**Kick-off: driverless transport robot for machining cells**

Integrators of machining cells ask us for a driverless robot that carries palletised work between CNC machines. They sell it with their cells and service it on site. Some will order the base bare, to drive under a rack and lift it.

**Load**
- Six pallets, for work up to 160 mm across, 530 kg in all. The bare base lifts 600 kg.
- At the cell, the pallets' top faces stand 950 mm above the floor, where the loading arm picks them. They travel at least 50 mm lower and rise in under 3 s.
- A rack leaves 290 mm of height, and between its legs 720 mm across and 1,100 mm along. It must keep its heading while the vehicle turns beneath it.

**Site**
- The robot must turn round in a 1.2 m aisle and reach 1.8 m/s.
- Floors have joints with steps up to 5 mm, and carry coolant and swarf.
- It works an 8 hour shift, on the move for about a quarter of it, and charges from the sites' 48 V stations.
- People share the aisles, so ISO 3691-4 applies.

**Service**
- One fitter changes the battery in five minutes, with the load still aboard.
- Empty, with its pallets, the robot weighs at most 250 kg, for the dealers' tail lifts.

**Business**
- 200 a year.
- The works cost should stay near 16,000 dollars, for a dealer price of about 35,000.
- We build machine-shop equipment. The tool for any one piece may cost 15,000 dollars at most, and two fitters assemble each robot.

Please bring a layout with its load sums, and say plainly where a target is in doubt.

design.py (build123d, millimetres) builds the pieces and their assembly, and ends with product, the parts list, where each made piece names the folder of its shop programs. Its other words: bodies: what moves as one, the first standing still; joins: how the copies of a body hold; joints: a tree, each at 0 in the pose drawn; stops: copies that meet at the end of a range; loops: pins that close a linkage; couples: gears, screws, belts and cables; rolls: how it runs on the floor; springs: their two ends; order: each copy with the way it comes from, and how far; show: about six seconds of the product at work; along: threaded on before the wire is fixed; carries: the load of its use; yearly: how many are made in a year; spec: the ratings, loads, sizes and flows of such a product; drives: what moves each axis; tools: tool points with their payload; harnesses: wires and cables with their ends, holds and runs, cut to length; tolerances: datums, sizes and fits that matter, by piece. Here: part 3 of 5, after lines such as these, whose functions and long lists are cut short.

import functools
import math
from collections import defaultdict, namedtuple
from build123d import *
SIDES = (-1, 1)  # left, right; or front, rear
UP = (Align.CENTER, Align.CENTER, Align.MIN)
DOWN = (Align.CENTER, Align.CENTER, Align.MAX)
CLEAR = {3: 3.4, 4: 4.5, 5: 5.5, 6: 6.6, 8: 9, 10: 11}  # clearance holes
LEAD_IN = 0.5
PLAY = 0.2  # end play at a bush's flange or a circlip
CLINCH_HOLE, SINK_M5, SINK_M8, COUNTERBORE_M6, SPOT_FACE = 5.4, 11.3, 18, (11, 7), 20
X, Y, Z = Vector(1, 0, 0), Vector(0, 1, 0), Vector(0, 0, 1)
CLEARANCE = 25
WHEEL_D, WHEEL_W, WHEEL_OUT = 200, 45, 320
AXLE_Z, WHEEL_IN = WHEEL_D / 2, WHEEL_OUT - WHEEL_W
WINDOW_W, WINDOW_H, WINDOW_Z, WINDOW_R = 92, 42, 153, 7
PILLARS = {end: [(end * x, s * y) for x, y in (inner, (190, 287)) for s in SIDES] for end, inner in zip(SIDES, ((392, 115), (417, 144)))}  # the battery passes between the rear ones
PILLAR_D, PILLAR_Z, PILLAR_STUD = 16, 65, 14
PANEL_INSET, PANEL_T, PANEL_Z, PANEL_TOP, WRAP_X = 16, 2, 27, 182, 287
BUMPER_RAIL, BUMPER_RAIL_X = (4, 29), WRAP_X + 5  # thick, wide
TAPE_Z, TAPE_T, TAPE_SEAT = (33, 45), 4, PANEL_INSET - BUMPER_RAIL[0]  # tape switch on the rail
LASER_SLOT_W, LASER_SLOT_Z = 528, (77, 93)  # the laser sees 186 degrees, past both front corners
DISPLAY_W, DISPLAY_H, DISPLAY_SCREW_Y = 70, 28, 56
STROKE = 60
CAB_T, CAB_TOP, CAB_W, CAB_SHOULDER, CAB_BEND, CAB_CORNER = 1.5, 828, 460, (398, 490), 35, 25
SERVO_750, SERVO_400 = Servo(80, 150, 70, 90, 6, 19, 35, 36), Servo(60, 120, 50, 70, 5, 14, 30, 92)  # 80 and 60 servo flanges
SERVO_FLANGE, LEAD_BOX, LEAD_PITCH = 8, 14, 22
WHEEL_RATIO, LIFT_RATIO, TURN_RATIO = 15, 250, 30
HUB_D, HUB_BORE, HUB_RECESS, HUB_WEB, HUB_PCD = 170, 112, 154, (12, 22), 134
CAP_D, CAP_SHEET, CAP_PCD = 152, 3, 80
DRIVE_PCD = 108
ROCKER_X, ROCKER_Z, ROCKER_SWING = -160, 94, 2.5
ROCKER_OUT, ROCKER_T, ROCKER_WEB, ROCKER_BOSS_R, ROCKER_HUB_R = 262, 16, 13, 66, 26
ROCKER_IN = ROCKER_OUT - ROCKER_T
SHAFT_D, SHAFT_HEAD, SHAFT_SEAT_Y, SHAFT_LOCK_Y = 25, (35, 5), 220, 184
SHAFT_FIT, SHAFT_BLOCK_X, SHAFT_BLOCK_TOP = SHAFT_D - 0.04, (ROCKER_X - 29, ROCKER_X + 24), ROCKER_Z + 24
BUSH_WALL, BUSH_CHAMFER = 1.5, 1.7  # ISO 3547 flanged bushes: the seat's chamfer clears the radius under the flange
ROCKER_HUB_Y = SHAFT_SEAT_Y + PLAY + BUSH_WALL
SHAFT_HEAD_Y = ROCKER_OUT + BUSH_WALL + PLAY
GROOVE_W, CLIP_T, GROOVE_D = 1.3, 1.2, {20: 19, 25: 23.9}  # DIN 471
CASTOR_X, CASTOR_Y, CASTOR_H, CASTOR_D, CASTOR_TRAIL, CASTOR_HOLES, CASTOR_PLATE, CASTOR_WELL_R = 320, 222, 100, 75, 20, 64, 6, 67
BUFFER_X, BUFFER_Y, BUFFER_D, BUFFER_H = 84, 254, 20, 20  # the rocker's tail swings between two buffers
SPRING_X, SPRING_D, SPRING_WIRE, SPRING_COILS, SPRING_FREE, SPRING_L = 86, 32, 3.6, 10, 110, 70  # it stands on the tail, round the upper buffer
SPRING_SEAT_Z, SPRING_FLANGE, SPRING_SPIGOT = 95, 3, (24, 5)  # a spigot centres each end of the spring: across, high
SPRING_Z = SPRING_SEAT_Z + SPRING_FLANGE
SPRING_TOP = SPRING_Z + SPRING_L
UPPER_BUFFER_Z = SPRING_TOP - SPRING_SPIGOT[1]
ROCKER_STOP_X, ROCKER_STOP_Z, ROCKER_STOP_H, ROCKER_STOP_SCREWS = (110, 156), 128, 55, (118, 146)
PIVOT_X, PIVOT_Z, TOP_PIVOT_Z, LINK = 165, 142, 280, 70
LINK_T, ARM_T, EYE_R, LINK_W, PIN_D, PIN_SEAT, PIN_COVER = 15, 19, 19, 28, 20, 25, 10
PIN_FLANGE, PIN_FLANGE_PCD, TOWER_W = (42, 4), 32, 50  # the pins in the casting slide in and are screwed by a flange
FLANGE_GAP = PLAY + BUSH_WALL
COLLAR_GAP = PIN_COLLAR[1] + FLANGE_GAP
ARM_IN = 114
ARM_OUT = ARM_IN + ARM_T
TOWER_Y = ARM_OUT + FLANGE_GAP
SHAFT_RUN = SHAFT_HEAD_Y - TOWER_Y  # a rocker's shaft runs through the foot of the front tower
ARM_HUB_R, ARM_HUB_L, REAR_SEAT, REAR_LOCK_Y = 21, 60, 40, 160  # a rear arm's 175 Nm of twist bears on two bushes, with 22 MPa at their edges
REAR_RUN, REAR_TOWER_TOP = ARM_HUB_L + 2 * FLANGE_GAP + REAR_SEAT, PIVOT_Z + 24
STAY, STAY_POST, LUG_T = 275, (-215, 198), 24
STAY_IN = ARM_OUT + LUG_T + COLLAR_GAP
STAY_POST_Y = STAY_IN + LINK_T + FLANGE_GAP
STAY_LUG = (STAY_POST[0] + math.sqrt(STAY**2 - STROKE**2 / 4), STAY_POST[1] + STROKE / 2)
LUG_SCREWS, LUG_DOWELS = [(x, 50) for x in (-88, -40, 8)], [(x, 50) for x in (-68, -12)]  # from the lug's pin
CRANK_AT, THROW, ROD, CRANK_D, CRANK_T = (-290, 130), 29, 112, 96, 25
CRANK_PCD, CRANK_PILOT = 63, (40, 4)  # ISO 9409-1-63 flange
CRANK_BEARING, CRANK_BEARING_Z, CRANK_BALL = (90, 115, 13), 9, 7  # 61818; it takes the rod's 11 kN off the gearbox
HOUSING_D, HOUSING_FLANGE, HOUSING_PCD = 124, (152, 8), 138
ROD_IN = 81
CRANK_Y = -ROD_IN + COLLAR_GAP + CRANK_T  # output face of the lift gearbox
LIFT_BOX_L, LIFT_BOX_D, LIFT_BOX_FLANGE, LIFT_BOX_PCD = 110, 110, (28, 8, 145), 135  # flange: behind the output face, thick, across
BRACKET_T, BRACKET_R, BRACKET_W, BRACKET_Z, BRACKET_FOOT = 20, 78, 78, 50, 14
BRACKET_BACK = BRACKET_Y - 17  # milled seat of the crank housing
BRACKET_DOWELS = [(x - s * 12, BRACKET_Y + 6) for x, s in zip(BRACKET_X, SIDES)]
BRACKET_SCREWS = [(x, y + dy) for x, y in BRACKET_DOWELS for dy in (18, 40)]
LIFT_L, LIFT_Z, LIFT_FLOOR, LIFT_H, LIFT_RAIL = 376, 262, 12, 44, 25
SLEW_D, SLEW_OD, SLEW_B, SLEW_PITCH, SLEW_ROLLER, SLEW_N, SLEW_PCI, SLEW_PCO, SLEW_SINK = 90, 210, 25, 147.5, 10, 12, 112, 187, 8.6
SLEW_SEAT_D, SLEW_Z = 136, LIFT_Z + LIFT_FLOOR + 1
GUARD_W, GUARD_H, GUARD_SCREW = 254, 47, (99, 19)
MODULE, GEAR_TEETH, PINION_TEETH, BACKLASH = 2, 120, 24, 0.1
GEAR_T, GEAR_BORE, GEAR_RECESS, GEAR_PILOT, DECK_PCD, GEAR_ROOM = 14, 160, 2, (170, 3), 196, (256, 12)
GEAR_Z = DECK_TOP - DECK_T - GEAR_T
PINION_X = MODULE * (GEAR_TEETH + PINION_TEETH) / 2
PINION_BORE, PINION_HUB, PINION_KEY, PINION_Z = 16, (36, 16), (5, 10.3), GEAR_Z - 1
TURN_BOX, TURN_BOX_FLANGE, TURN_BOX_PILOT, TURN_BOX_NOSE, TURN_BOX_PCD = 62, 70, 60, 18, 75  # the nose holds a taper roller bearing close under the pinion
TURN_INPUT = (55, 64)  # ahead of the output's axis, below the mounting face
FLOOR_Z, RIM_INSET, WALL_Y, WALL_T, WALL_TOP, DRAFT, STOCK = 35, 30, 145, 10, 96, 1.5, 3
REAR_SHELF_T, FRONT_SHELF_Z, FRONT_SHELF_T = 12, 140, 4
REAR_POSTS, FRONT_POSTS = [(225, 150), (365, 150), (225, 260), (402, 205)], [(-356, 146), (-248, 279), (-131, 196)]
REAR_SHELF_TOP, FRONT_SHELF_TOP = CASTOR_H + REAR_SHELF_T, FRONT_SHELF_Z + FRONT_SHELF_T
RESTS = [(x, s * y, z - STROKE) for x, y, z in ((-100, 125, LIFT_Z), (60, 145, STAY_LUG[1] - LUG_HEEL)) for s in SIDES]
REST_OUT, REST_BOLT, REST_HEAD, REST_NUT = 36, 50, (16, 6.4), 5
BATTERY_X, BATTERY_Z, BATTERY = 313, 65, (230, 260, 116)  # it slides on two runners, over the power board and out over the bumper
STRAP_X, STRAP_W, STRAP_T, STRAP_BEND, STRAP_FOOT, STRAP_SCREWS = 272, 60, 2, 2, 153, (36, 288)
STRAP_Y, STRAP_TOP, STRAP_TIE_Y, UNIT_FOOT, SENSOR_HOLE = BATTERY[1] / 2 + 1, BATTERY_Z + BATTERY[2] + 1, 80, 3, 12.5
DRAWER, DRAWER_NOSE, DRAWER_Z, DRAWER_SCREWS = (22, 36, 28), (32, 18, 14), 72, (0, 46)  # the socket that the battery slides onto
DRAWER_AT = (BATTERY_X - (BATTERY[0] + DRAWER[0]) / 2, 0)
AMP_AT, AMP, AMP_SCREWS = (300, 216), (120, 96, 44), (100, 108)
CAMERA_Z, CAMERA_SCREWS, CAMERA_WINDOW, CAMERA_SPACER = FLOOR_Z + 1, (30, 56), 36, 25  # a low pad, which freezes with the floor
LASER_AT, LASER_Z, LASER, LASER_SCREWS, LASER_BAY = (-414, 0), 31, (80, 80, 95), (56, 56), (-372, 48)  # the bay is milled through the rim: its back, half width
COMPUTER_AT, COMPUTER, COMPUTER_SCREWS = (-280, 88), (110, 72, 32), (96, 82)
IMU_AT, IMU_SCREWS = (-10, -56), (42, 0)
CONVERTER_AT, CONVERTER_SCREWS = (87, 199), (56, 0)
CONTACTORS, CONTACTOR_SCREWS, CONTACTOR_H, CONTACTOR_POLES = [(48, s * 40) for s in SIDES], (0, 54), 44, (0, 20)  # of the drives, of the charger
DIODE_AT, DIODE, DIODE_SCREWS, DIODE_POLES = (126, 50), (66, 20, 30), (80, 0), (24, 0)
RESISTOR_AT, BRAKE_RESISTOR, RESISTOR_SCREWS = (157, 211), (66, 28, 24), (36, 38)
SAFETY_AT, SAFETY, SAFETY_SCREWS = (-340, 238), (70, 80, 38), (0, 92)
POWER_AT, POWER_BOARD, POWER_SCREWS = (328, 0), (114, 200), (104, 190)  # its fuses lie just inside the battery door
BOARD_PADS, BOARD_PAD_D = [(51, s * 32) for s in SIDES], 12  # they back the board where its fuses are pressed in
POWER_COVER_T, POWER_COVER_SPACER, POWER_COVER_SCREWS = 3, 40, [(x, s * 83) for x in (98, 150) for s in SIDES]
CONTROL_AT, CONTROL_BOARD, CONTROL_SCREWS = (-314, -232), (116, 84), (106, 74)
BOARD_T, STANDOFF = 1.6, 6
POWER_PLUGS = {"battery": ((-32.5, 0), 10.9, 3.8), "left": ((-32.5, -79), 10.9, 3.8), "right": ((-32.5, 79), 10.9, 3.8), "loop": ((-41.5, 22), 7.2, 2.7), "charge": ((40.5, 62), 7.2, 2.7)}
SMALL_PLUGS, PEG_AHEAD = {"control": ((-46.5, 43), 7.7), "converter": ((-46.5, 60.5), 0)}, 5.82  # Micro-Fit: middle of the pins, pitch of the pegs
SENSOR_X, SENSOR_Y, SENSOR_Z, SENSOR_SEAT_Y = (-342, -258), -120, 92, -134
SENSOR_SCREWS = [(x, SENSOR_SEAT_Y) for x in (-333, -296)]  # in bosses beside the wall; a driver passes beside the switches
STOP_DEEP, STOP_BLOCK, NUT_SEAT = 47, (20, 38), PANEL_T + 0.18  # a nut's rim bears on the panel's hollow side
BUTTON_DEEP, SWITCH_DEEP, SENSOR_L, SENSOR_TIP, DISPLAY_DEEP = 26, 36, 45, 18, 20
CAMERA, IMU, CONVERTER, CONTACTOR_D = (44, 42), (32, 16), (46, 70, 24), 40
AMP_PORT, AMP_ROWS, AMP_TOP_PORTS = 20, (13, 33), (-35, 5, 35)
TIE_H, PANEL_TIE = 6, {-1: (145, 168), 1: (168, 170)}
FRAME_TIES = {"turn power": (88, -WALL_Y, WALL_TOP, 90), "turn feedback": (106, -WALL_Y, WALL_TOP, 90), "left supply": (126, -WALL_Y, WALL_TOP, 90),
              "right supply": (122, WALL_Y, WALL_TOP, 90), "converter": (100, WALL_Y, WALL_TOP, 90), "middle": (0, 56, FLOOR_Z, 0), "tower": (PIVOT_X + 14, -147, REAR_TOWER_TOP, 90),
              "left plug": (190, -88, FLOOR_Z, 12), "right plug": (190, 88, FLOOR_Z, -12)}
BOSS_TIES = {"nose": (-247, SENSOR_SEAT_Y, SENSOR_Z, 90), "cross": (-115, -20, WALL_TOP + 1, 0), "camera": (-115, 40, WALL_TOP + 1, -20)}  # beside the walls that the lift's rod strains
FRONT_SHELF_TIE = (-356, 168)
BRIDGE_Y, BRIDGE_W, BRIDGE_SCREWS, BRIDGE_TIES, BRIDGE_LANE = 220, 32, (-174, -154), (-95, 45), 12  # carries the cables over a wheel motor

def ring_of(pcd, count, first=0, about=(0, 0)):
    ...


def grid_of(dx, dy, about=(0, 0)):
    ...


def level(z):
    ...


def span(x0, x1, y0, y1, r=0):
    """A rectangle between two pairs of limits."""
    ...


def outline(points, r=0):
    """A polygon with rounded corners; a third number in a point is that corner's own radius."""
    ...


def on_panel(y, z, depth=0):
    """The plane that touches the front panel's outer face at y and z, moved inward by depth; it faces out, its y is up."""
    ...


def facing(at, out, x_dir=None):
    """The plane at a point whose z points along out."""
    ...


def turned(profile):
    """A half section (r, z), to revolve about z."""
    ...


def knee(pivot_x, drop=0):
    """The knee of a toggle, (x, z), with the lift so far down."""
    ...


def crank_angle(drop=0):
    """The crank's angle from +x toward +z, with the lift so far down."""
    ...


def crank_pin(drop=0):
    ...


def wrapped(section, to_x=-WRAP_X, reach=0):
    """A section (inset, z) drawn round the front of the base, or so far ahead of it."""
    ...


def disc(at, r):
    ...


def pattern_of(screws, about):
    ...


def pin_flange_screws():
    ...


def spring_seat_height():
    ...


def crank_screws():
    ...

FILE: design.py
# ---------------------------------------------------------------- standard parts
HEADS = {"ISO4762": {3: (5.5, 3, 2.5), 4: (7, 4, 3), 5: (8.5, 5, 4), 6: (10, 6, 5), 8: (13, 8, 6), 10: (16, 10, 8)},  # across, high, key
         "ISO7380": {3: (5.7, 1.65, 2), 4: (7.6, 2.2, 2.5), 5: (9.5, 2.75, 3), 8: (14, 4.4, 5)},
         "ISO10642": {5: (11.2, 3.1, 3), 8: (17.92, 4.96, 5)}, "ISO4026": {5: (5, 4, 2.5), 8: (8, 6, 4)}}
SCREW_NAMES = {"ISO4762": "Cap screw", "ISO7380": "Button screw", "ISO10642": "Countersunk screw", "ISO4026": "Set screw"}


def make_screw(standard, m, length):
    across, high, key = HEADS[standard][m]
    r, head = m / 2, across / 2
    top = {"ISO4762": [(r, 0), (head, 0), (head, 0.9 * high), (0.9 * head, high), (0, high)],
           "ISO7380": [(r, 0), (head, 0), (head, high, 0.8 * high), (0, high)],
           "ISO10642": [(r, -high), (head, 0), (0, 0)], "ISO4026": [(r, 0), (0, 0)]}[standard]
    with BuildPart() as part:
        revolve(turned([(0, -length), (r - 0.4, -length), (r, 0.4 - length), *top]), Axis.Z)
        with BuildSketch(level(top[-1][1])):
            RegularPolygon(key / 2, 6, major_radius=False)
        extrude(amount=-0.55 * high, mode=Mode.SUBTRACT)
    return part.part


def revolved(profile):
    with BuildPart() as part:
        revolve(turned(profile), Axis.Z)
    return part.part


def make_bush(bore, length):
    r, w = bore / 2, BUSH_WALL
    return revolved([(r, w - length), (r + w - 0.2, w - length), (r + w, w + 0.6 - length), (r + w, 0, w), (r + 5, 0), (r + 5, w), (r, w, 2)])


def make_circlip(shaft):
    inner, lug, gap = GROOVE_D[shaft] / 2, 4, 3.6
    with BuildPart() as part:
        with BuildSketch():
            with Locations((0, 0.5)):
                Circle(inner + 2.1)
            Rectangle(gap + 2 * lug, inner + lug, align=(Align.CENTER, Align.MAX))
            Circle(inner + lug, mode=Mode.INTERSECT)
            Circle(inner, mode=Mode.SUBTRACT)
            Rectangle(gap, 2 * inner, align=(Align.CENTER, Align.MAX), mode=Mode.SUBTRACT)
            with Locations(*[(s * (gap + lug) / 2, -inner - 1.4) for s in SIDES]):
                Circle(1, mode=Mode.SUBTRACT)
        extrude(amount=CLIP_T)
    return part.part


def make_nut(m, flats, high):
    with BuildPart() as part:
        with BuildSketch():
            RegularPolygon(flats / 2, 6, major_radius=False)
            Circle(m / 2, mode=Mode.SUBTRACT)
        extrude(amount=-high)
    return part.part


def make_rest_bolt():
    with BuildPart() as part:
        with BuildSketch():
            RegularPolygon(REST_HEAD[0] / 2, 6, major_radius=False)
        extrude(amount=REST_HEAD[1])
        Cylinder(5, REST_BOLT, align=DOWN)
    return part.part


def make_standoff():
    with BuildPart() as part:
        with BuildSketch():
            RegularPolygon(2.5, 6, major_radius=False)
        extrude(amount=STANDOFF)
        Cylinder(1.5, 6, align=DOWN)
        with Locations((0, 0, STANDOFF)):
            Hole(1.5, 5)
    return part.part


def make_clinch_nut():
    return revolved([(2, -0.9), (CLINCH_HOLE / 2, -0.9), (CLINCH_HOLE / 2, 0), (3.95, 0), (3.95, 2), (2, 2)])


def make_spacer(bore, across, high):
    return revolved([(bore / 2, 0), (across / 2, 0), (across / 2, high), (bore / 2, high)])


def make_board_pad():
    with BuildPart() as part:
        Cylinder(BOARD_PAD_D / 2, STANDOFF, align=UP)
    return part.part


def make_tie_mount():
    with BuildPart() as part:
        Box(10, 16, TIE_H, align=UP)
        with Locations((0, 0, TIE_H)):
            CounterBoreHole(CLEAR[4] / 2, 4, TIE_H / 2)
        with GridLocations(0, 11.5, 1, 2):
            Box(5, 1.5, TIE_H, align=UP, mode=Mode.SUBTRACT)
    return part.part


def make_tie_pad():
    with BuildPart() as part:
        Box(16, 19, 1.5, align=UP)
        Box(10, 8, TIE_H, align=UP)
        with Locations((0, 0, 1.5)):
            Box(6, 8, 2.5, align=UP, mode=Mode.SUBTRACT)
    return part.part


def make_dowel(d, length):
    r = d / 2
    return revolved([(0, 0), (r - 0.4, 0), (r, 1.5), (r, length - 1.5), (r - 0.4, length), (0, length)])


def make_buffer():
    return revolved([(0, -10), (3, -10), (3, 0), (BUFFER_D / 2, 0), (BUFFER_D / 2, BUFFER_H), (0, BUFFER_H)])


def make_door_buffer():
    return revolved([(0, 8), (2.5, 8), (2.5, 0), (BUFFER_D / 2, 0), (BUFFER_D / 2, BUFFER_H, 9.5), (0, BUFFER_H)])


# ---------------------------------------------------------------- bought drive units
def servo_case(size):
    """Flange on z = 0, shaft toward +z; brake and encoder are in the tail, and both leads leave a box on its +x side."""
    with BuildPart() as part:
        with BuildSketch():
            RectangleRounded(size.square, size.square, 5)
        extrude(amount=-size.length)
        with BuildSketch(level(-SERVO_FLANGE)):
            with GridLocations(size.square, size.square, 2, 2):
                RectangleRounded(0.36 * size.square, 0.36 * size.square, 4)
        extrude(amount=-size.length, mode=Mode.SUBTRACT)
        Cylinder(size.spigot / 2 - 0.01, 3, align=UP)
        with Locations((size.square / 2, 0, -size.lead)):
            Box(2 * LEAD_BOX, LEAD_PITCH + 14, 24)
        with PolarLocations(size.pcd / 2, 4, 45):
            Hole(CLEAR[size.screw] / 2, SERVO_FLANGE)
        Hole(size.shaft / 2 + 0.05, size.length - 20)
        with Locations((0, 0, -15)):
            Cylinder(0.26 * size.square + 0.3, 50, align=DOWN, mode=Mode.SUBTRACT)
    return part.part


def servo_rotor(size):
    r, core = size.shaft / 2, 0.26 * size.square
    with BuildPart() as part:
        revolve(turned([(0, 21 - size.length), (r, 21 - size.length), (r, -64.8), (core, -64.8), (core, -15.2), (r, -15.2), (r, size.shaft_l - 1), (r - 1, size.shaft_l),
                        (0, size.shaft_l)]), Axis.Z)
        extrude(level(10) * span(0, r + 2, -size.screw / 2, size.screw / 2), size.shaft_l - 12)  # DIN 6885 key
    return part.part


def gearbox_input(size, length):
    """Keyed sleeve and sun shaft, drawn from the motor's flange."""
    r = size.shaft / 2
    with BuildPart() as part:
        revolve(turned([(r, 8), (r + 5, 8), (r + 5, size.shaft_l + 4), (6, size.shaft_l + 4), (6, length), (0, length), (0, size.shaft_l + 1), (r, size.shaft_l + 1)]), Axis.Z)
        extrude(span(0, r + 2.2, -size.screw / 2, size.screw / 2), size.shaft_l, mode=Mode.SUBTRACT)
    return part.part


def make_wheel_gearbox_case():
    """The wheel's pieces are drawn from the tyre's inner face outward."""
    seat = ROCKER_OUT - WHEEL_IN
    with BuildPart() as part:
        revolve(turned([(14.55, seat - 10), (34.5, seat - 10), (34.99, seat - 9), (34.99, seat), (63, seat), (63, -1), (40, -1), (40, 30), (14.55, 30)]), Axis.Z)
        with PolarLocations(DRIVE_PCD / 2, 4):
            Hole(4)
    return part.part


def make_wheel_gearbox_drum():
    face, r = WHEEL_W - CAP_SHEET - 2, HUB_BORE / 2 - 0.02
    with BuildPart() as part:
        revolve(turned([(40.05, -0.8), (75, -0.8), (75, HUB_WEB[0]), (r, HUB_WEB[0]), (r, face - 1), (r - 1, face), (0, face), (0, 30.2), (40.05, 30.2)]), Axis.Z)
        with PolarLocations(HUB_PCD / 2, 8):
            Hole(3)
        with Locations(*[(*p, face) for p in ring_of(CAP_PCD, 4, 45)]):
            Hole(2, 8)
    return part.part


def motor_adapter(plane):
    """Cuts the seat of a 400 W motor into the gearbox that is being built."""
    with Locations(plane):
        Hole(SERVO_400.spigot / 2, 4)
        Hole(SERVO_400.shaft / 2 + 5.05, SERVO_400.shaft_l + 4.2)
    with Locations(*[plane.location * Pos(*p) for p in ring_of(SERVO_400.pcd, 4, 45)]):
        Hole(2.5, 10)


def make_lift_gearbox_case():
    """The output face is z = 0."""
    back, thick, across = LIFT_BOX_FLANGE
    r = LIFT_BOX_D / 2 - 0.02
    with BuildPart() as part:
        revolve(turned([(40.05, -6), (r - 1, -6), (r, -7), (r, -back), (across / 2, -back), (across / 2, -back - thick), (r, -back - thick), (r, 22 - LIFT_BOX_L, 4),
                        (0, 22 - LIFT_BOX_L), (0, -40.2), (40.05, -40.2)]), Axis.Z)
        with BuildSketch(level(-LIFT_BOX_L)):
            RectangleRounded(TURN_BOX, TURN_BOX, 4)
        extrude(amount=22)
        with PolarLocations(LIFT_BOX_PCD / 2, 8, 22.5):
            Hole(CLEAR[5] / 2)
        Hole(6.05)
        motor_adapter(level(-LIFT_BOX_L))
    return part.part


def make_lift_gearbox_flange():
    with BuildPart() as part:
        Cylinder(40, 40, align=DOWN)
        Hole(CRANK_PILOT[0] / 2, 6)
        with Locations((0, 0, -40)):
            Hole(6.05, 10)
        with Locations(*crank_screws()):
            Hole(3, 14)
    return part.part


def make_turn_gearbox_case():
    """The mounting face is z = 0; the motor lies toward -x."""
    ahead, below = TURN_INPUT
    with BuildPart() as part:
        with BuildSketch():
            RectangleRounded(TURN_BOX - 2, TURN_BOX - 2, 4)
        extrude(amount=-below)
        with BuildSketch(Plane.YZ.offset(-ahead)):
            with Locations((0, -below)):
                RectangleRounded(TURN_BOX, TURN_BOX, 4)
        extrude(amount=ahead + TURN_BOX / 2)
        with BuildSketch():
            RectangleRounded(TURN_BOX_FLANGE, TURN_BOX_FLANGE, 4)
        extrude(amount=-20)
        Cylinder(TURN_BOX_PILOT / 2 - 0.02, TURN_BOX_NOSE, align=UP)
        chamfer(part.edges().sort_by(Axis.Z)[-1], 1)
        with PolarLocations(TURN_BOX_PCD / 2, 4, 45):
            Hole(2.5, 13)
        Hole(PINION_BORE / 2 + 0.05, below + 15.2)
        motor_adapter(facing((-ahead, 0, -below), X))
        with Locations(facing((-ahead, 0, -below), X)):
            Hole(6.05, ahead)
    return part.part


def make_turn_gearbox_shaft():
    tip = PINION_Z + GEAR_T - 2 - LIFT_Z
    with BuildPart() as part:
        with Locations((0, 0, tip)):
            Cylinder(PINION_BORE / 2 - 0.005, tip + TURN_INPUT[1] + 15, align=DOWN)
        chamfer(part.edges().sort_by(Axis.Z)[-1], LEAD_IN)
        extrude(level(tip - 2) * span(0, PINION_KEY[1] - 0.3, -PINION_KEY[0] / 2, PINION_KEY[0] / 2), -25)  # its key
    return part.part


def make_slew_outer_ring():
    p, h, c = SLEW_PITCH / 2, SLEW_ROLLER * 0.707, SLEW_B / 2
    with BuildPart() as part:
        revolve(turned([(p + 0.25, 0), (SLEW_OD / 2, 0), (SLEW_OD / 2, SLEW_B), (p + 0.25, SLEW_B), (p + 0.25, c + h), (p + 0.25 + h, c), (p + 0.25, c - h)]), Axis.Z)
        chamfer(part.edges().filter_by(GeomType.CIRCLE).group_by(SortBy.RADIUS)[-1], 1.25)
        with PolarLocations(SLEW_PCO / 2, SLEW_N):
            Hole(CLEAR[8] / 2)
            Hole(7, SLEW_SINK)
    return part.part


def make_slew_inner_ring():
    p, h, c = SLEW_PITCH / 2, SLEW_ROLLER * 0.707, SLEW_B / 2
    with BuildPart() as part:
        revolve(turned([(SLEW_D / 2, 1.25), (SLEW_D / 2 + 1.25, 0), (p - 0.25, 0), (p - 0.25, c - h), (p, c - h), (p + h, c), (p, c + h), (p - 0.25, c + h), (p - 0.25, SLEW_B), (SLEW_D / 2, SLEW_B)]), Axis.Z)
        with PolarLocations(SLEW_PCI / 2, SLEW_N):
            Hole(4)
    return part.part


def crank_bearing_ring(side):
    """The inner (-1) or outer (1) ring."""
    bore, across, wide = CRANK_BEARING
    pitch = (bore + across) / 4
    with BuildPart() as part:
        with BuildSketch(Plane.XZ):
            add(span(pitch + side * 0.3 * CRANK_BALL, pitch + side * (across - bore) / 4, 0, wide, 0.5))
            with Locations((pitch, wide / 2)):
                Circle(CRANK_BALL / 2 + 0.01 * side, mode=Mode.SUBTRACT if side > 0 else Mode.ADD)
        revolve(axis=Axis.Z)
    return part.part


def make_crank_bearing_inner_ring():
    return crank_bearing_ring(-1)


def make_crank_bearing_outer_ring():
    return crank_bearing_ring(1)


def make_castor_plate():
    """A castor's plate and fork are drawn standing on z = 0, about the swivel's axis; its wheels about their own axle."""
    with BuildPart() as part:
        with BuildSketch(level(CASTOR_H)):
            RectangleRounded(CASTOR_HOLES + 16, CASTOR_HOLES + 16, 8)
            with GridLocations(CASTOR_HOLES, CASTOR_HOLES, 2, 2):
                Circle(CLEAR[8] / 2, mode=Mode.SUBTRACT)
        extrude(amount=-CASTOR_PLATE)
        revolve(turned([(0, CASTOR_H - 1), (20, CASTOR_H - 1), (20, 90), (26, 90), (26, 86), (0, 86)]), Axis.Z)
    return part.part


def make_castor_fork():
    top, axle = CASTOR_H - CASTOR_PLATE - 0.1, CASTOR_D / 2
    with BuildPart() as part:
        revolve(turned([(0, 82), (34, 82, 3), (34, top), (20.1, top), (20.1, 90.1), (26.1, 90.1), (26.1, 85.9), (0, 85.9)]), Axis.Z)
        extrude(Plane.XZ * outline([(-24, 83), (CASTOR_TRAIL - 12, axle - 14, 10), (CASTOR_TRAIL + 16, axle - 14, 10), (28, 83)]), 5.8, both=True)
        extrude(Plane.XZ * disc((CASTOR_TRAIL, axle), 6.05), 6, both=True, mode=Mode.SUBTRACT)
    return part.part


def make_castor_wheels():
    r = CASTOR_D / 2
    half = [(6, 6), (r, 6, 3), (r, 25, 3), (26, 25), (24, 22), (0, 22)]
    return revolved([(p[0], -p[1], *p[2:]) for p in half[::-1]] + half)


# ---------------------------------------------------------------- bought electrics
def unit(size, screws, sockets=(), r=3):
    """A case on a screwed foot; sockets are (at, out, width, height, depth)."""
    with BuildPart() as part:
        with BuildSketch():
            RectangleRounded(max(size[0], screws[0] + 10), max(size[1], screws[1] + 10), r)
            with Locations(*pattern_of(screws, (0, 0))):
                Circle(CLEAR[4] / 2, mode=Mode.SUBTRACT)
        extrude(amount=UNIT_FOOT)
        with BuildSketch():
            RectangleRounded(*size[:2], r)
        extrude(amount=size[2])
        for at, out, *room in sockets:
            with Locations(facing(at, out)):
                Box(*room, align=DOWN, mode=Mode.SUBTRACT)
    return part.part


XT60, XT90, MEGA_FIT, RJ45 = (16, 8.6, 2.5), (21.5, 10.4, 2.5), (19, 13.6, 12), (14, 13.5, 2.5)  # sockets: width, height, depth to the contacts
MICRO_FIT, MICRO_FIT_10, MICRO_FIT_12, MICRO_FIT_14, MICRO_FIT_20 = [(1.5 * ways + 1.4, 7.4, 7) for ways in (6, 10, 12, 14, 20)]
AMP_SOCKETS = {**{f"power {k}": ((-AMP[0] / 2, AMP_PORT, z), -X, *MEGA_FIT) for k, z in enumerate(AMP_ROWS)},
               **{f"feedback {k}": ((-AMP[0] / 2, -AMP_PORT, z), -X, *MICRO_FIT) for k, z in enumerate(AMP_ROWS)},
               **{name: ((x, 0, AMP[2]), Z, *size) for name, x, size in zip(("supply", "bus in", "bus out"), AMP_TOP_PORTS, (XT90, MICRO_FIT_12, MICRO_FIT_10))},
               "resistor": ((-AMP[0] / 2, -2, sum(AMP_ROWS) / 2), -X, *XT60)}
SAFETY_SOCKETS = {"stops": ((-12, -SAFETY[1] / 2, 12), -Y, *MICRO_FIT_20), "motion": ((-12, -SAFETY[1] / 2, 28), -Y, *MICRO_FIT_14)}
COMPUTER_SOCKETS = {"laser": ((-COMPUTER[0] / 2, -10, 23), -X, *RJ45), "camera": ((COMPUTER[0] / 2, 16, 16), X, *RJ45), "supply": ((COMPUTER[0] / 2, -20, 16), X, *MICRO_FIT)}
CAMERA_SOCKET = ((-CAMERA[0] / 2, 0, 16), -X, *RJ45)
BATTERY_GRIP = (110, 26, 24, 85)  # recessed in its back: wide, high, deep, height


def make_servo_drive():
    return unit(AMP, AMP_SCREWS, AMP_SOCKETS.values())


def make_computer():
    with BuildPart() as part:
        add(unit(COMPUTER, COMPUTER_SCREWS, COMPUTER_SOCKETS.values()))
        with Locations((-10, 0, COMPUTER[2])):
            with GridLocations(0, 7, 1, 9):
                Box(80, 3, 3, align=DOWN, mode=Mode.SUBTRACT)  # cooling ribs
        with Locations(*[(44, s * 22 - 4, COMPUTER[2]) for s in SIDES]):
            Cone(5, 3.5, 80, align=UP)  # two radio antennas
    return part.part


def make_floor_camera():
    with BuildPart() as part:
        add(unit((CAMERA[0], *CAMERA), CAMERA_SCREWS, [CAMERA_SOCKET]))
        Cylinder(CAMERA_WINDOW / 2 - 3, 9, align=DOWN)  # lens and ring light
    return part.part


def make_inertial_unit():
    return unit((IMU[0], *IMU), IMU_SCREWS)


def make_converter():
    return unit(CONVERTER, CONVERTER_SCREWS)


def make_brake_resistor():
    with BuildPart() as part:
        add(unit(BRAKE_RESISTOR, RESISTOR_SCREWS, r=2))
        with Locations((0, 0, BRAKE_RESISTOR[2])):
            with GridLocations(16, 0, 2, 1):
                Box(3, BRAKE_RESISTOR[1], 3, align=DOWN, mode=Mode.SUBTRACT)  # cooling ribs
    return part.part


def make_safety_controller():
    return unit(SAFETY, SAFETY_SCREWS, SAFETY_SOCKETS.values())


def make_contactor():
    with BuildPart() as part:
        add(unit((CONTACTOR_D, CONTACTOR_D, CONTACTOR_H), CONTACTOR_SCREWS, r=16))
        with Locations(*[(*p, CONTACTOR_H) for p in pattern_of(CONTACTOR_POLES, (0, 0))]):
            Hole(2.5, 9)
    return part.part


def make_charge_diode():
    with BuildPart() as part:
        add(unit(DIODE, DIODE_SCREWS, r=2))
        with Locations(*[(*p, DIODE[2]) for p in pattern_of(DIODE_POLES, (0, 0))]):
            Hole(2.5, 9)
    return part.part


def make_battery():
    *grip, high = BATTERY_GRIP
    with BuildPart() as part:
        Box(*BATTERY, align=UP)
        fillet(part.edges(), 3)
        with Locations(facing((BATTERY[0] / 2, 0, high), X)):
            Box(*grip, align=DOWN, mode=Mode.SUBTRACT)
            with Locations((0, 12, -4)):
                Box(*grip[:2], grip[2] - 4, align=DOWN, mode=Mode.SUBTRACT)  # the fingers hook behind this lip
        with Locations(facing((-BATTERY[0] / 2, 0, DRAWER_Z + DRAWER[2] / 2 - BATTERY_Z), -X)):
            Box(*[size + 2 * PLAY for size in DRAWER_NOSE], align=DOWN, mode=Mode.SUBTRACT)
    return part.part


def make_battery_socket():
    with BuildPart() as part:
        add(unit(DRAWER, DRAWER_SCREWS, r=1))
        with Locations(facing((DRAWER[0] / 2, 0, DRAWER[2] / 2), X)):
            Box(*DRAWER_NOSE, align=UP)
        chamfer(part.faces().sort_by(Axis.X)[-1].edges(), 3)
    return part.part


def make_laser_scanner():
    window = LASER_SLOT_Z[0] - LASER_Z - 1
    with BuildPart() as part:
        with BuildSketch():
            RectangleRounded(*LASER[:2], 8)
        extrude(amount=window)
        revolve(turned([(0, window), (37, window), (32, LASER[2], 4), (0, LASER[2])]), Axis.Z)
        with GridLocations(*LASER_SCREWS, 2, 2):
            Hole(2.5, 8)
    return part.part


def make_display():
    with BuildPart() as part:
        with BuildSketch(on_panel(0, WINDOW_Z, 8)):
            RectangleRounded(2 * DISPLAY_SCREW_Y + 12, DISPLAY_H + 10, 3)
        extrude(amount=8 - DISPLAY_DEEP)
        with BuildSketch(on_panel(0, WINDOW_Z, 8)):
            RectangleRounded(DISPLAY_W, DISPLAY_H, 3)
        extrude(amount=10)
        with Locations(*[on_panel(s * DISPLAY_SCREW_Y, WINDOW_Z, PANEL_T + 0.02) for s in SIDES]):
            Cylinder(4.5, 9, align=DOWN)
            Hole(2, 8)
    return part.part


def make_stop_button_body():
    """A flat 22 mm stop button with its yellow ground; the panel's face is z = 0."""
    return revolved([(0, -13), (11, -13), (11, 0), (24, 0), (24, 2.5, 1), (9.1, 2.5), (9.1, -9), (0, -9)])


def make_stop_button_head():
    return revolved([(0, -4), (9, -4), (9, 7), (18, 7, 1), (18, 17, 6), (0, 17)])


def make_stop_button_contacts():
    with BuildPart() as part:
        with Locations((0, 0, -13)):
            Box(29, 29, 6, align=DOWN)
            Box(STOP_BLOCK[1], STOP_BLOCK[0], STOP_DEEP - 13, align=DOWN)
    return part.part


def make_push_button():
    return revolved([(0, -BUTTON_DEEP), (7, -BUTTON_DEEP), (7, -14), (8, -14), (8, 0), (10, 0), (9, 2), (6.5, 2), (6.5, 3.5, 1), (0, 3.5)])


def make_main_switch():
    with BuildPart() as part:
        revolve(turned([(0, -SWITCH_DEEP), (10, -SWITCH_DEEP), (10, -13), (11, -13), (11, 0), (14.5, 0), (14.5, 4, 1), (0, 4)]), Axis.Z)
        with BuildSketch():
            SlotOverall(24, 7, rotation=90)
        extrude(amount=14)
    return part.part


def make_key_switch():
    """Drawn without its key."""
    with BuildPart() as part:
        revolve(turned([(0, -SWITCH_DEEP), (10, -SWITCH_DEEP), (10, -13), (11, -13), (11, 0), (14.5, 0), (14.5, 4, 1), (9, 4), (9, 9, 1), (0, 9)]), Axis.Z)
        Box(2, 8, 9, align=UP, mode=Mode.SUBTRACT)
    return part.part


def make_proximity_switch():
    return revolved([(0, SENSOR_TIP - SENSOR_L), (6, SENSOR_TIP - SENSOR_L, 1), (6, SENSOR_TIP, 0.5), (0, SENSOR_TIP)])


def make_tape_switch():
    return wrapped(span(TAPE_SEAT - TAPE_T, TAPE_SEAT, *TAPE_Z), -BUMPER_RAIL_X)


def bare_board(size, screws, holes=()):
    with BuildPart() as part:
        Box(*size, BOARD_T, align=UP)
        with GridLocations(*screws, 2, 2):
            Hole(1.6)
        for spot, d in holes:
            with Locations(spot):
                Hole(d / 2)
    return part.part


def make_power_board():
    pegs = [(p, 3) for (x, y), pitch in SMALL_PLUGS.values() for p in pattern_of((0, pitch), (x - PEG_AHEAD, y))]
    return bare_board(POWER_BOARD, POWER_SCREWS, pegs + [(p, d) for spot, pitch, d in POWER_PLUGS.values() for p in pattern_of((0, pitch), spot)])


def make_control_board():
    return bare_board(CONTROL_BOARD, CONTROL_SCREWS)


# ---------------------------------------------------------------- where each copy goes, in the order of assembly
places, bodies, joins, order, screws_used = defaultdict(list), defaultdict(list), [], [], {}
benches = [order]
CAP, BUTTON, SUNK, GRUB = SCREW_NAMES
HAND = {-1: "left", 1: "right"}
END = {-1: "front", 1: "rear"}
TURN_TO = {-1: Rot(0, 0, 0), 1: Rot(0, 0, 180)}  # from the front to that end
MIRROR_TO = {-1: Rot(0, 0, 180), 1: Rot(0, 0, 0)}  # from the right to that side
FLIP = Rot(180, 0, 0)


def at(point, out=Z, x_dir=None):
    return facing(point, out, x_dir).location


def copy(piece, place, body="frame"):
    places[piece].append(place)
    bodies[body].append(name := f"{piece}-{len(places[piece])}")
    return name


def step(copies, way=Z, travel=60):
    benches[-1].append({"put": copies, "from": list(way), "travel": travel} if benches[-1] else {"put": copies})
    return copies


def fit(piece, place, body="frame", way=Z, travel=60, join=None):
    """One copy in a step of its own; join is (the copy that holds it, how)."""
    name = step([copy(piece, place, body)], way, travel)[0]
    if join:
        joins.append([name, *join])
    return name


def axis_of(place):
    return Plane(place).z_dir


def screw_in(standard, m, length, seats, body="frame"):
    # screws in metal go in with medium thread locker, those at terminals with a spring washer; neither is drawn
    piece = f"{SCREW_NAMES[standard]} M{m}x{length}"
    screws_used[piece] = f"{standard} M{m}x{length}"
    return step([copy(piece, seat, body) for seat in seats], axis_of(seats[0]), length + 2)


def seats_on(place, points, z):
    return [place * Pos(*p, z) for p in points]


def begin():
    benches.append([])


def finish(group, way=Z, travel=200):
    """Closes what was built aside since begin(), and fits it."""
    steps = benches.pop()
    first = not benches[-1]
    benches[-1].append({"group": group, "steps": steps})
    benches[-1].append({"put": [f"@{group}"]} if first else {"put": [f"@{group}"], "from": list(way), "travel": travel})


def press_bush(place, into, body, piece="Link bush"):
    return fit(piece, place, body, axis_of(place), 25, (into, "press"))


def clip_on(pin_place, body, eye_t=LINK_T, gap=COLLAR_GAP):
    return fit("Pin circlip", pin_place * Pos(0, 0, gap + eye_t + PLAY + (GROOVE_W - CLIP_T) / 2), body, axis_of(pin_place), 4)


def slide_pin(piece, point, out):
    """A flanged pin goes in from the outside of the frame."""
    fit(piece, place := at(point, -out), way=out, travel=55)
    screw_in(CAP, 5, 16, seats_on(place * FLIP, pin_flange_screws(), PIN_SEAT + PIN_FLANGE[1]))
    return place


def lock_shaft(piece, place, run, y):
    """A stub shaft goes in head last; a circlip and a set screw at y keep it."""
    fit(piece, place, way=-axis_of(place), travel=run + 6)
    fit("Shaft circlip", place * Pos(0, 0, run + (GROOVE_W - CLIP_T) / 2), way=axis_of(place), travel=10)
    screw_in(GRUB, 8, 12, [Pos(place.position.X, y, place.position.Z + SHAFT_FIT / 2 + 12)])


def between(a, b, y, out):
    """The place of a link that runs from a to b, both (x, z)."""
    return at((a[0], y, a[1]), out, Vector(b[0] - a[0], 0, b[1] - a[1]))


def bushed_link(piece, place, eyes, body):
    name = fit(piece, place, body)
    for x in eyes:
        press_bush(place * Pos(x, 0, LINK_T), name, body)
    return name


def servo(case, size, place, body, rotor_body, hub):
    names = step([copy(case, place, body), copy("Wheel motor rotor" if size is SERVO_750 else "Small motor rotor", place, rotor_body)], -axis_of(place), size.shaft_l + 5)
    joins.append([names[1], hub, "press"])  # the keyed shaft is pushed into the gearbox's own clamping hub
    screw_in(CAP, size.screw, 20 if size is SERVO_750 else 16, seats_on(place * FLIP, ring_of(size.pcd, 4, 45), SERVO_FLANGE), body)
    return names


def castor(end, s, body):
    name, (x, y) = f"{END[end]} {HAND[s]} castor", (end * CASTOR_X, s * CASTOR_Y)
    axle = (x + CASTOR_TRAIL, y, CASTOR_D / 2)
    parts = step([copy("Castor plate", Pos(x, y), body), copy("Castor fork", Pos(x, y), name), copy("Castor wheels", at(axle, Y), f"{name} wheel")], -Z, 110)
    screw_in(CAP, 8, 16, [at((*p, CASTOR_H - CASTOR_PLATE), -Z) for p in grid_of(CASTOR_HOLES, CASTOR_HOLES, (x, y))], body)
    hinge(name, body, (x, y, CASTOR_H - 10), Z)
    hinge(f"{name} wheel", name, axle, Y)
    wheels.append([f"{name} wheel", parts[2]])


def screwed_unit(piece, xy, z, screws):
    name = fit(piece, Pos(*xy, z), travel=200)
    screw_in(CAP, 4, 12, [Pos(*p, z + UNIT_FOOT) for p in pattern_of(screws, xy)])
    return name


def board(piece, xy, z, screws):
    step([copy("Standoff", Pos(*p, z)) for p in grid_of(*screws, xy)])
    fit(piece, Pos(*xy, z + STANDOFF), travel=200)
    screw_in(BUTTON, 3, 6, [Pos(*p, z + STANDOFF + BOARD_T) for p in grid_of(*screws, xy)])


def tie_mounts(spots, screw=10):
    names = step([copy("Tie mount", Pos(x, y, z) * Rot(0, 0, heading)) for x, y, z, heading in spots.values()])
    screw_in(BUTTON, 4, screw, [Pos(x, y, z + TIE_H / 2) for x, y, z, _ in spots.values()])
    ties.update({key: (name, spot) for name, (key, spot) in zip(names, spots.items())})


joints, loops, couples, drives, stops, springs, wheels, ties = [], [], [], [], [], [], [], {}


def hinge(moves, on, point, axis, **more):
    joints.append({"name": moves, "type": "hinge", "on": on, "moves": moves, "at": list(point), "axis": list(axis), **more})


def pinned(a, b, xz, y):
    loops.append({"between": [a, b], "at": [xz[0], y, xz[1]], "axis": [0, 1, 0]})


def geared(joint, on, place, ratio, gearing, motor, **rating):
    hinge(f"{joint} rotor", on, place.position, axis_of(place))
    couples.append({"follows": f"{joint} rotor", "drive": rating.pop("through", joint), "ratio": ratio, "between": gearing, "unit": True})
    drives.append({"joint": joint, "by": motor, "brake": True, **rating})


# The frame with its rear castors and drives, and what lies on its floor
frame = fit("Frame", Pos())
for s in SIDES:
    fit("Rear shelf", Pos(0, 0, CASTOR_H) if s > 0 else Pos(0, 0, REAR_SHELF_TOP) * FLIP, travel=200)
    screw_in(BUTTON, 8, 30, [Pos(x, s * y, REAR_SHELF_TOP) for x, y in REAR_POSTS])
    castor(1, s, "frame")
    screwed_unit("Servo drive", (AMP_AT[0], s * AMP_AT[1]), REAR_SHELF_TOP, AMP_SCREWS)
    screwed_unit("Brake resistor", (RESISTOR_AT[0], s * RESISTOR_AT[1]), FLOOR_Z, RESISTOR_SCREWS)
joins += [[dowel, frame, "press"] for dowel in step([copy("Bracket dowel", Pos(*p, BRACKET_Z - 12)) for p in BRACKET_DOWELS])]
step([copy("Camera spacer", Pos(*p, CAMERA_Z)) for p in grid_of(*CAMERA_SCREWS)])
fit("Floor camera", camera := Pos(0, 0, CAMERA_Z + CAMERA_SPACER))
screw_in(CAP, 4, 35, seats_on(camera, grid_of(*CAMERA_SCREWS), UNIT_FOOT))
screwed_unit("Inertial unit", IMU_AT, FLOOR_Z, IMU_SCREWS)
screwed_unit("Navigation computer", COMPUTER_AT, FLOOR_Z, COMPUTER_SCREWS)
screwed_unit("Converter", CONVERTER_AT, FLOOR_Z, CONVERTER_SCREWS)

for spot in CONTACTORS:
    screwed_unit("Contactor", spot, FLOOR_Z, CONTACTOR_SCREWS)
screwed_unit("Charge diode", DIODE_AT, FLOOR_Z, DIODE_SCREWS)
poles = [(*p, FLOOR_Z + CONTACTOR_H) for spot in CONTACTORS for p in pattern_of(CONTACTOR_POLES, spot)] + [(*p, FLOOR_Z + DIODE[2]) for p in pattern_of(DIODE_POLES, DIODE_AT)]
terminals = dict(zip(("return", "feed", "charge out", "charge in", "cathode", "anode"), zip(screw_in(BUTTON, 5, 8, [Pos(p) for p in poles]), poles)))
joins += [[pad, frame, "glue"] for pad in step([copy("Board pad", Pos(*POWER_AT, FLOOR_Z) * Pos(*p)) for p in BOARD_PADS])]
board("Power board", POWER_AT, FLOOR_Z, POWER_SCREWS)
screwed_unit("Battery socket", DRAWER_AT, DRAWER_Z, DRAWER_SCREWS)
fit("Laser scanner", Pos(*LASER_AT, LASER_Z))
screw_in(SUNK, 5, 12, [at((*p, CLEARANCE), -Z) for p in grid_of(*LASER_SCREWS, LASER_AT)])
tie_mounts({**FRAME_TIES, **BOSS_TIES})

# Rockers with their wheel drives and front castors
for s in SIDES:
    rocker, wheel, out = f"{HAND[s]} rocker", f"{HAND[s]} wheel", Y * s
    hub, flange = at((0, s * WHEEL_IN, AXLE_Z), out), at((0, s * ROCKER_IN, AXLE_Z), out)
    lower = fit("Rocker buffer", Pos(BUFFER_X, s * BUFFER_Y, FLOOR_Z))
    begin()
    casting = fit(rocker.capitalize(), Pos(), rocker)
    for y, way in ((ROCKER_OUT, out), (ROCKER_HUB_Y, -out)):
        press_bush(at((ROCKER_X, s * y, ROCKER_Z), way), casting, rocker, "Rocker bush")
    _, drum, sun = step([copy("Wheel gearbox case", hub, rocker), copy("Wheel gearbox drum", hub, wheel), copy("Wheel gearbox input", flange, f"{wheel} rotor")], out)
    screw_in(CAP, 8, 25, seats_on(flange * FLIP, ring_of(DRIVE_PCD, 4), 0), rocker)
    motor = servo("Wheel motor", SERVO_750, flange, rocker, f"{wheel} rotor", sun)
    begin()
    rim, tyre = fit("Wheel hub", hub, wheel), copy("Tyre", hub, wheel)
    benches[-1].append({"put": [tyre], "in_place": "poured"})
    joins.append([tyre, rim, "overmould"])
    wheels.append([wheel, tyre])
    finish(wheel, out, 60)
    screw_in(CAP, 6, 20, seats_on(hub, ring_of(HUB_PCD, 8), HUB_WEB[1]), wheel)
    fit("Hub cap", hub * Pos(0, 0, WHEEL_W - CAP_SHEET - 2), wheel, out)
    screw_in(BUTTON, 4, 10, seats_on(hub, ring_of(CAP_PCD, 4, 45), WHEEL_W - 2), wheel)
    hinge(rocker, "frame", (ROCKER_X, s * ROCKER_IN, ROCKER_Z), Y, range=[-ROCKER_SWING, ROCKER_SWING], holds_by="load")  # it follows an uneven floor, down into a dip or up over a sill
    hinge(wheel, rocker, hub.position, Y)
    geared(wheel, rocker, flange, -s * WHEEL_RATIO, [sun, drum], motor, rated=34, peak=100, speed=1200)  # 2.39 Nm x 15 x 0.95
    spring_seat = fit("Spring seat", tail := Pos(SPRING_X, s * BUFFER_Y, SPRING_SEAT_Z), rocker)
    screw_in(SUNK, 5, 50, [tail * Pos(0, 0, spring_seat_height())], rocker)
    castor(-1, s, rocker)
    finish(rocker, Z, 230)
    lock_shaft("Rocker shaft", at((ROCKER_X, s * SHAFT_HEAD_Y, ROCKER_Z), -out), SHAFT_RUN, s * SHAFT_LOCK_Y)
    spring = fit("Rocker spring", Pos(SPRING_X, s * BUFFER_Y, SPRING_Z))
    springs.append({"copy": spring, "from": [rocker, [SPRING_X, s * BUFFER_Y, SPRING_Z]], "to": ["frame", [SPRING_X, s * BUFFER_Y, SPRING_TOP]]})
    begin()
    fit("Rocker stop", Pos(0, s * BUFFER_Y))
    upper = fit("Rocker buffer", Pos(SPRING_X, s * BUFFER_Y, UPPER_BUFFER_Z) * FLIP, way=-Z)
    finish(f"{rocker} stop")  # with the wheel hanging, it is pushed down on the spring until its screws catch; they draw it home
    screw_in(CAP, 8, 70, [Pos(x, s * BUFFER_Y, ROCKER_STOP_Z + ROCKER_STOP_H) for x in ROCKER_STOP_SCREWS])
    stops += [{"joint": rocker, "at": e * ROCKER_SWING, "between": pair} for e, pair in zip(SIDES, ([spring_seat, upper], [casting, lower]))]

# The leads of the power board are laid now, and the contactors covered
step([copy("Cover spacer", Pos(*p, WALL_TOP - POWER_COVER_SPACER)) for p in POWER_COVER_SCREWS])
fit("Power cover", Pos(0, 0, WALL_TOP), travel=200)
screw_in(CAP, 4, 50, [Pos(*p, WALL_TOP + POWER_COVER_T) for p in POWER_COVER_SCREWS])

# Lift drive: motor, gearbox, crank and rod
output = at((CRANK_AT[0], CRANK_Y, CRANK_AT[1]), -Y)
crank = output * Rot(0, 0, crank_angle())
lift_motor = output * Pos(0, 0, -LIFT_BOX_L) * Rot(0, 0, 90)
begin()  # the drive and the lower halves of the toggles are joined on a jig, and lowered in as one
begin()
fit("Gearbox bracket", Pos())
_, flange, sun = step([copy("Lift gearbox case", output), copy("Lift gearbox flange", crank, "lift"), copy("Lift gearbox input", lift_motor, "lift rotor")], Y, 90)
screw_in(CAP, 5, 20, seats_on(output * FLIP, ring_of(LIFT_BOX_PCD, 8, 22.5), sum(LIFT_BOX_FLANGE[:2])))
motor = servo("Small motor", SERVO_400, lift_motor, "frame", "lift rotor", sun)
fit("Crank housing", output, way=-Y)
screw_in(CAP, 6, 20, seats_on(output, ring_of(HOUSING_PCD, 8), CRANK_Y - BRACKET_BACK + HOUSING_FLANGE[1]))
begin()
disc_copy = fit("Crank", crank, "lift")
fit("Anchor pin", crank * Pos(THROW, 0, CRANK_T), "lift", -Y, join=(disc_copy, "press"))
# The bearing is pressed home to the crank's shoulder; its outer ring floats in the housing, as the gearbox locates the crank
_, inner_ring = step([copy(f"Crank bearing {ring} ring", output * Pos(0, 0, CRANK_BEARING_Z + PLAY), body) for ring, body in (("outer", "frame"), ("inner", "lift"))], Y)
joins.append([inner_ring, disc_copy, "press"])
finish("crank", -Y, 60)
screw_in(CAP, 6, 30, seats_on(crank, crank_screws(), CRANK_T - COUNTERBORE_M6[1]), "lift")  # class 12.9: their friction holds 530 Nm
begin()
bushed_link("Connecting rod", between(crank_pin(), knee(-PIVOT_X), -ROD_IN - LINK_T, Y), (0, ROD), "rod")
finish("rod", -Y, 30)
clip_on(crank * Pos(THROW, 0, CRANK_T), "lift")
finish("lift drive")
hinge("lift", "frame", output.position, -Y, range=[0, lowered := round(crank_angle(STROKE) - crank_angle(), 1)])
geared("lift", "frame", lift_motor, LIFT_RATIO, [sun, flange], motor, rated=285, peak=300, speed=72)  # 1.27 Nm x 250 x 0.9; full load and friction ask 250; the drive limits the peak to the gearbox's 300
hinge("rod", "lift", (crank_pin()[0], -ROD_IN - LINK_T / 2, crank_pin()[1]), Y)

# Lower halves of the toggles: the welded yoke, the rear arms and the couplers
begin()
barrel_copy = fit("Yoke barrel", at((-PIVOT_X, 0, PIVOT_Z), Y), "yoke")
_, *yoke_arms = [fit("Yoke arm", between((-PIVOT_X, PIVOT_Z), knee(-PIVOT_X), s * y, Y * s), "yoke", Y * s, 80, (barrel_copy, "weld"))  # MIG fillets
                   for s, y in ((-1, ROD_IN - FLANGE_GAP - ARM_T), (-1, ARM_IN), (1, ARM_IN))]
for s in SIDES:
    press_bush(at((-PIVOT_X, s * ARM_OUT, PIVOT_Z), Y * s), barrel_copy, "yoke", "Arm bush")
finish("yoke", X, 80)
hinge("yoke", "frame", (-PIVOT_X, 0, PIVOT_Z), Y)
pinned("rod", "yoke", knee(-PIVOT_X), -ROD_IN - LINK_T / 2)
knees = {(e, s): at((knee(e * PIVOT_X)[0], s * ARM_OUT, knee(0)[1]), Y * s) for e in SIDES for s in SIDES}
lower_body = {(e, s): "yoke" if e < 0 else f"{HAND[s]} rear arm" for e, s in knees}
for s, yoke_arm in zip(SIDES, yoke_arms):
    arm, coupler, out = lower_body[1, s], f"{HAND[s]} coupler", Y * s
    if s > 0:
        fit("Knee pin", knees[-1, s], "yoke", out, 45, (yoke_arm, "press"))
    begin()
    bushed_link("Coupler", between(knee(-PIVOT_X), knee(PIVOT_X), s * (ARM_IN - FLANGE_GAP - LINK_T), out), (0, 2 * PIVOT_X), coupler)
    finish(coupler, Z if s < 0 else -out, 50)
    if s < 0:
        fit("Rod pin", knees[-1, s], "yoke", out, 80, (yoke_arm, "press"))
    begin()
    arm_copy = fit("Rear arm", between((PIVOT_X, PIVOT_Z), knee(PIVOT_X), s * ARM_IN, out), arm)
    for y, way in ((ARM_OUT, out), (ARM_OUT - ARM_HUB_L, -out)):
        press_bush(at((PIVOT_X, s * y, PIVOT_Z), way), arm_copy, arm, "Rocker bush")
    fit("Knee pin", knees[1, s], arm, out, join=(arm_copy, "press"))
    finish(arm, out, 30)
    for e in SIDES[s < 0:]:
        clip_on(knees[e, s] * Pos(0, 0, -ARM_T) * FLIP, lower_body[e, s], gap=FLANGE_GAP)
    hinge(arm, "frame", (PIVOT_X, s * (ARM_OUT - ARM_HUB_L / 2), PIVOT_Z), Y)
    hinge(coupler, "yoke", (knee(-PIVOT_X)[0], s * (ARM_IN - 9), knee(0)[1]), Y)
    pinned(coupler, arm, knee(PIVOT_X), s * (ARM_IN - 9))
finish("lower linkage")
screw_in(CAP, 10, 35, [Pos(*p, BRACKET_Z + BRACKET_FOOT - 1) for p in BRACKET_SCREWS])
for s in SIDES:
    slide_pin("Tower pin", (-PIVOT_X, s * TOWER_Y, PIVOT_Z), Y * s)
    lock_shaft("Rear pin", at((PIVOT_X, s * (TOWER_Y + REAR_SEAT - REAR_RUN), PIVOT_Z), Y * s), REAR_RUN, s * REAR_LOCK_Y)
rest_bolts = []
for k, (x, y, z) in enumerate(RESTS, 1):  # each is set to touch the lowered lift, and locked
    begin()
    rest_bolts.append(fit("Rest bolt", Pos(x, y, z - REST_HEAD[1])))
    fit("Rest nut", Pos(x, y, z - REST_OUT), way=-Z)
    finish(f"rest {k}", Z, 30)

# Lift frame with the turntable
turn_box = Pos(PINION_X, 0, LIFT_Z)
in_mesh = Rot(0, 0, 180 / PINION_TEETH)
turn_motor = at((PINION_X - TURN_INPUT[0], 0, LIFT_Z - TURN_INPUT[1]), X, -Y)
begin()
platform = fit("Lift frame", Pos(), "platform")
for e, s in knees:
    fit("Anchor pin", at((e * PIVOT_X, s * ARM_OUT, TOP_PIVOT_Z), Y * s), "platform", Y * s, join=(platform, "press"))
_, shaft, sun = step([copy("Turn gearbox case", turn_box, "platform"), copy("Turn gearbox shaft", turn_box * in_mesh, "pinion"), copy("Turn gearbox input", turn_motor, "turntable rotor")], -Z)
screw_in(CAP, 5, 20, seats_on(turn_box, ring_of(TURN_BOX_PCD, 4, 45), LIFT_FLOOR), "platform")
begin()
step([copy("Turntable bearing outer ring", Pos(0, 0, SLEW_Z), "turntable"), copy("Turntable bearing inner ring", Pos(0, 0, SLEW_Z), "platform")])
gear = fit("Ring gear", Pos(0, 0, GEAR_Z), "turntable")
screw_in(CAP, 8, 25, [at((*p, SLEW_Z + SLEW_SINK), -Z) for p in ring_of(SLEW_PCO, SLEW_N)], "turntable")
finish("slewing ring")
screw_in(CAP, 8, 30, [at((*p, LIFT_Z), -Z) for p in ring_of(SLEW_PCI, SLEW_N)], "platform")
motor = servo("Small motor", SERVO_400, turn_motor, "platform", "turntable rotor", sun)
pinion = fit("Pinion", Pos(PINION_X, 0, PINION_Z) * in_mesh, "pinion")
screw_in(GRUB, 5, 8, [Pos(PINION_X, 0, PINION_Z) * in_mesh * at((PINION_HUB[0] / 2, 0, -PINION_HUB[1] / 2), X)], "pinion")
for e in SIDES:
    fit("Gear guard", guard := at((e * LIFT_L / 2, 0, LIFT_Z), X * e), "platform", X * e)
    screw_in(BUTTON, 4, 8, seats_on(guard, [(s * GUARD_SCREW[0], GUARD_SCREW[1]) for s in SIDES], CAB_T), "platform")
finish("platform")

# Upper links and stays
for e, s in knees:
    upper, top, y = f"{END[e]} {HAND[s]} link", (e * PIVOT_X, TOP_PIVOT_Z), s * (ARM_OUT + COLLAR_GAP + LINK_T / 2)
    begin()
    bushed_link("Upper link", between(knee(e * PIVOT_X), top, y + s * LINK_T / 2, Y * -s), (0, LINK), upper)
    finish(upper, Y * s, 21)
    clip_on(knees[e, s], lower_body[e, s])
    clip_on(at((top[0], s * ARM_OUT, top[1]), Y * s), "platform")
    hinge(upper, lower_body[e, s], (knee(e * PIVOT_X)[0], y, knee(0)[1]), Y)
    if e == s == -1:
        hinge("platform", upper, (top[0], y, top[1]), Y)
    else:
        pinned(upper, "platform", top, y)
for s in SIDES:
    stay, out = f"{HAND[s]} stay", Y * s
    lug_pin, bar = at((STAY_LUG[0], s * (ARM_OUT + LUG_T), STAY_LUG[1]), out), between(STAY_POST, STAY_LUG, s * STAY_IN, out)
    begin()
    lug = fit("Stay lug", at((STAY_LUG[0], s * ARM_OUT + LUG_T * (s > 0), STAY_LUG[1]), -Y), "platform")
    fit("Anchor pin", lug_pin, "platform", out, join=(lug, "press"))
    begin()
    press_bush(bar * Pos(STAY, 0) * FLIP, bushed_link("Stay link", bar, (0,), stay), stay)
    finish(stay, out, 30)
    clip_on(lug_pin, "platform")
    finish(f"{stay} and lug")
    joins += [[dowel, platform, "press"] for dowel in step([copy("Lug dowel", at((STAY_LUG[0] + x, s * (ARM_OUT + LUG_T), STAY_LUG[1] + z), -out), "platform") for x, z in LUG_DOWELS], out)]
    screw_in(CAP, 10, 45, [at((STAY_LUG[0] + x, s * (ARM_OUT + LUG_T), STAY_LUG[1] + z), out) for x, z in LUG_SCREWS], "platform")
    clip_on(slide_pin("Post pin", (STAY_POST[0], s * STAY_POST_Y, STAY_POST[1]), out), "frame", gap=FLANGE_GAP)
    stops += [{"joint": "lift", "at": lowered, "between": [landing, bolt]} for landing, bolt in zip((platform, lug), rest_bolts[SIDES.index(s)::2])]
    hinge(stay, "frame", (STAY_POST[0], s * (STAY_IN + LINK_T / 2), STAY_POST[1]), Y)
    pinned(stay, "platform", STAY_LUG, s * (STAY_IN + LINK_T / 2))
hinge("turntable", "platform", (0, 0, SLEW_Z + SLEW_B / 2), Z)
hinge("pinion", "platform", (PINION_X, 0, LIFT_Z - 20), Z)
couples.append({"follows": "pinion", "drive": "turntable", "ratio": -GEAR_TEETH / PINION_TEETH, "between": [pinion, gear]})
geared("turntable", "platform", turn_motor, TURN_RATIO, [sun, shaft], motor, through="pinion", rated=160, peak=190, speed=120)  # 1.27 Nm x 30 x 5 x 0.85; the drive limits the peak to the gearbox's 40 Nm x 5 x 0.95

# Lift switches; front shelves with the control board and the safety controller; the battery's strap
begin()
fit("Sensor bracket", Pos())
sensors = [at((crank_pin(drop)[0], SENSOR_Y, crank_pin(drop)[1]), Y) for drop in (0, STROKE)]
for place in sensors:
    fit("Lift switch", place, way=-Y)
    fit("Sensor nut", place * FLIP, way=Y)
    fit("Sensor nut", place * Pos(0, 0, -STRAP_T), way=-Y)
finish("lift switches")
screw_in(CAP, 4, 12, [Pos(*p, SENSOR_Z + STRAP_T) for p in SENSOR_SCREWS])
for s in SIDES:
    fit("Front shelf", Pos(0, 0, FRONT_SHELF_Z) if s > 0 else Pos(0, 0, FRONT_SHELF_TOP) * FLIP, travel=200)
    screw_in(CAP, 6, 20, [Pos(x, s * y, FRONT_SHELF_TOP) for x, y in FRONT_POSTS[1:]])
    fit("Cable bridge", Pos(0, s * BRIDGE_Y), travel=200)
    screw_in(BUTTON, 4, 6, [Pos(x, s * BRIDGE_Y, FRONT_SHELF_TOP + STRAP_T) for x in BRIDGE_SCREWS])
board("Control board", CONTROL_AT, FRONT_SHELF_TOP, CONTROL_SCREWS)
screwed_unit("Safety controller", SAFETY_AT, FRONT_SHELF_TOP, SAFETY_SCREWS)
tie_mounts({f"{HAND[s]} shelf": (FRONT_SHELF_TIE[0], s * FRONT_SHELF_TIE[1], FRONT_SHELF_TOP, 90) for s in SIDES}, 8)
strap = fit("Battery strap", Pos(STRAP_X, 0), travel=120)
screw_in(CAP, 5, 12, [Pos(*p, REAR_SHELF_TOP + STRAP_T) for p in grid_of(*STRAP_SCREWS, (STRAP_X, 0))])
for s in SIDES:
    seat = at((STRAP_X, s * STRAP_TIE_Y, STRAP_TOP + STRAP_T), Z, Y)
    ties["strap", s] = fit("Tie pad", seat, travel=20, join=(strap, "glue")), seat
pillars = {p: copy("Pillar", Pos(*p, PILLAR_Z)) for e in SIDES for p in PILLARS[e]}
step(list(pillars.values()))


# End panels with their controls, then the bumpers
def panel_place(end, y, z, depth=0):
    return TURN_TO[end] * on_panel(y, z, depth).location


def panel_switch(pieces, nut, place):
    step([copy(piece, place) for piece in pieces], axis_of(place))
    fit(nut, place * Pos(0, 0, -NUT_SEAT), way=-axis_of(place))
